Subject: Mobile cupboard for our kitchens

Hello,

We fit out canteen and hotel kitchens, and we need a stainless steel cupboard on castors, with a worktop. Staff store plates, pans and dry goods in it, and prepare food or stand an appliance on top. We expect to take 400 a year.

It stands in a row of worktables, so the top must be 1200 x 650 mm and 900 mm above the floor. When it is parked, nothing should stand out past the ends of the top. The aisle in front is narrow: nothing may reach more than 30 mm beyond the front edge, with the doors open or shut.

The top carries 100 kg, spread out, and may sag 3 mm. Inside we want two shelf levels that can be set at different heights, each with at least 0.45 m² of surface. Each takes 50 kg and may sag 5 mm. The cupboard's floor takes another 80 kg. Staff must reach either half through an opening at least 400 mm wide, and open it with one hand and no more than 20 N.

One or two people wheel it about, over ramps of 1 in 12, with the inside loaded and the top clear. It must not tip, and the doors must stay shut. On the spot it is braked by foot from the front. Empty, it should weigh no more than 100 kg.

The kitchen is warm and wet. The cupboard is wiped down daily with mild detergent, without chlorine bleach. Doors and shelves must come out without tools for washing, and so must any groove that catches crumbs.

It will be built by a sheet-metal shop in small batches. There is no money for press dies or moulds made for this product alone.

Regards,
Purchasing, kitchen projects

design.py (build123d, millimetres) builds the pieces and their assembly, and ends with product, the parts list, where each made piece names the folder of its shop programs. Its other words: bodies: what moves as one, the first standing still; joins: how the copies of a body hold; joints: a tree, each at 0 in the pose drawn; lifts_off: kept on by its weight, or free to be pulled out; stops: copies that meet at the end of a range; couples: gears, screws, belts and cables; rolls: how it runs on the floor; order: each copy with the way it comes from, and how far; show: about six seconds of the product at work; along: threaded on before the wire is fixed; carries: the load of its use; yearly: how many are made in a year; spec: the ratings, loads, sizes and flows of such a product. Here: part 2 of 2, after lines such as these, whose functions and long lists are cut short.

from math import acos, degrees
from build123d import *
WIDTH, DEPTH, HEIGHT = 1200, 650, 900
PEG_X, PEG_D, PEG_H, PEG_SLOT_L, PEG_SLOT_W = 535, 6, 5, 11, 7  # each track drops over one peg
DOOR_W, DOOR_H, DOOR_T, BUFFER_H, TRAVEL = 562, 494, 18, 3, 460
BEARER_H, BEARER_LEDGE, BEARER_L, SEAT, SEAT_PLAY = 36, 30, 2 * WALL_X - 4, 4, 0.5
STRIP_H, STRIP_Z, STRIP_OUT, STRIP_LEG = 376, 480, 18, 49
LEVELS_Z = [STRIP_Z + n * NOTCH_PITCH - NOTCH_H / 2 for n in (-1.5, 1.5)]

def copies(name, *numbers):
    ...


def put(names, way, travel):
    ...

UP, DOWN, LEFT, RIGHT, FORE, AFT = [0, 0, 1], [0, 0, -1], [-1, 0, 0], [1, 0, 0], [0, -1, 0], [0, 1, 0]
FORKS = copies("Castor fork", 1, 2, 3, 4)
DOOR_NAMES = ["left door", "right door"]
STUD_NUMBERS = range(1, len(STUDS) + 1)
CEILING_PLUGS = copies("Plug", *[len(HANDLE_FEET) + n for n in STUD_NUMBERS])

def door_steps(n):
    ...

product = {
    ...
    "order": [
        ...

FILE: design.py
        {"group": "worktop", "steps": [{"put": ["Worktop-1"]}, put(copies("Stud", *STUD_NUMBERS), DOWN, 60)]},
        put(["@worktop"], UP, 80),
        {"put": copies("Stud nut", *STUD_NUMBERS), "path": [[0, 0, -180], [0, -620, 0]]},
        {"put": CEILING_PLUGS, "path": [[0, 0, -35], [0, -620, 0]]},

        *[put([f"Castor plate-{n}", fork, f"Wheel centre-{n}", f"Tyre-{n}"], DOWN, 50) for n, fork in enumerate(FORKS, 1)],
        put(copies("Floor lock", 1, 2), DOWN, 50),
        # The forks are swivelled aside for the spanner
        put(copies("Washer", *range(1, 25)), DOWN, 5), put(copies("Castor screw", *range(1, 25)), DOWN, 15),
        # A bearer leaves its notches toward the middle, and passes over the front strips
        *[{"put": [f"Shelf bearer-{2 * level + k}"],
           "path": [[0, 0, SEAT + SEAT_PLAY], [0, inward, 0], [0, 0, STRIP_Z + STRIP_H / 2 + SEAT - z], [0, -600, 0]]}
          for level, z in enumerate(LEVELS_Z) for k, inward in ((1, 100), (2, -100))],
        *[step for n in range(1, 7) for step in (
            {"group": f"shelf {n}", "steps": [{"put": [f"Shelf-{n}"]}, put([f"Shelf stiffener-{n}"], DOWN, 40)]},
            {"put": [f"@shelf {n}"], "path": [[0, 0, BEARER_H + SEAT], [0, -620, 0]]})],
        {"group": "track", "steps": [{"put": ["Track-1"]}, put(["Track-2"], AFT, 30)]},
        {"put": ["@track"], "path": [[0, 0, 2 * PEG_H], [0, -80, 0]]},
        *door_steps(2), *door_steps(1),
        put(copies("Door hook", 1, 2), FORE, 30), put(copies("Axle screw", 5, 6), FORE, 30),
        put(["Badge-1"], FORE, 30),
    ],
    "show": [
        {"move": {"roll": 250}, "seconds": 1.2},
        {"move": {"left door": TRAVEL}, "seconds": 1.2}, {"move": {"left door": 0}, "seconds": 1},
        {"move": {"right door": TRAVEL}, "seconds": 1.2}, {"move": {"right door": 0}, "seconds": 1},
    ],
    "carries": [
        {"on": ["Worktop-1"], "newtons": 1000}, {"on": ["Floor-1"], "newtons": 800},
        {"on": copies("Shelf", 1, 2, 3), "newtons": 500}, {"on": copies("Shelf", 4, 5, 6), "newtons": 500},
    ],
    "spec": {"size": [None, None, HEIGHT], "grams": 94500,
             "work": [{"drive": name, "by": "hand", "out": name, "travel": 450} for name in DOOR_NAMES]},
}
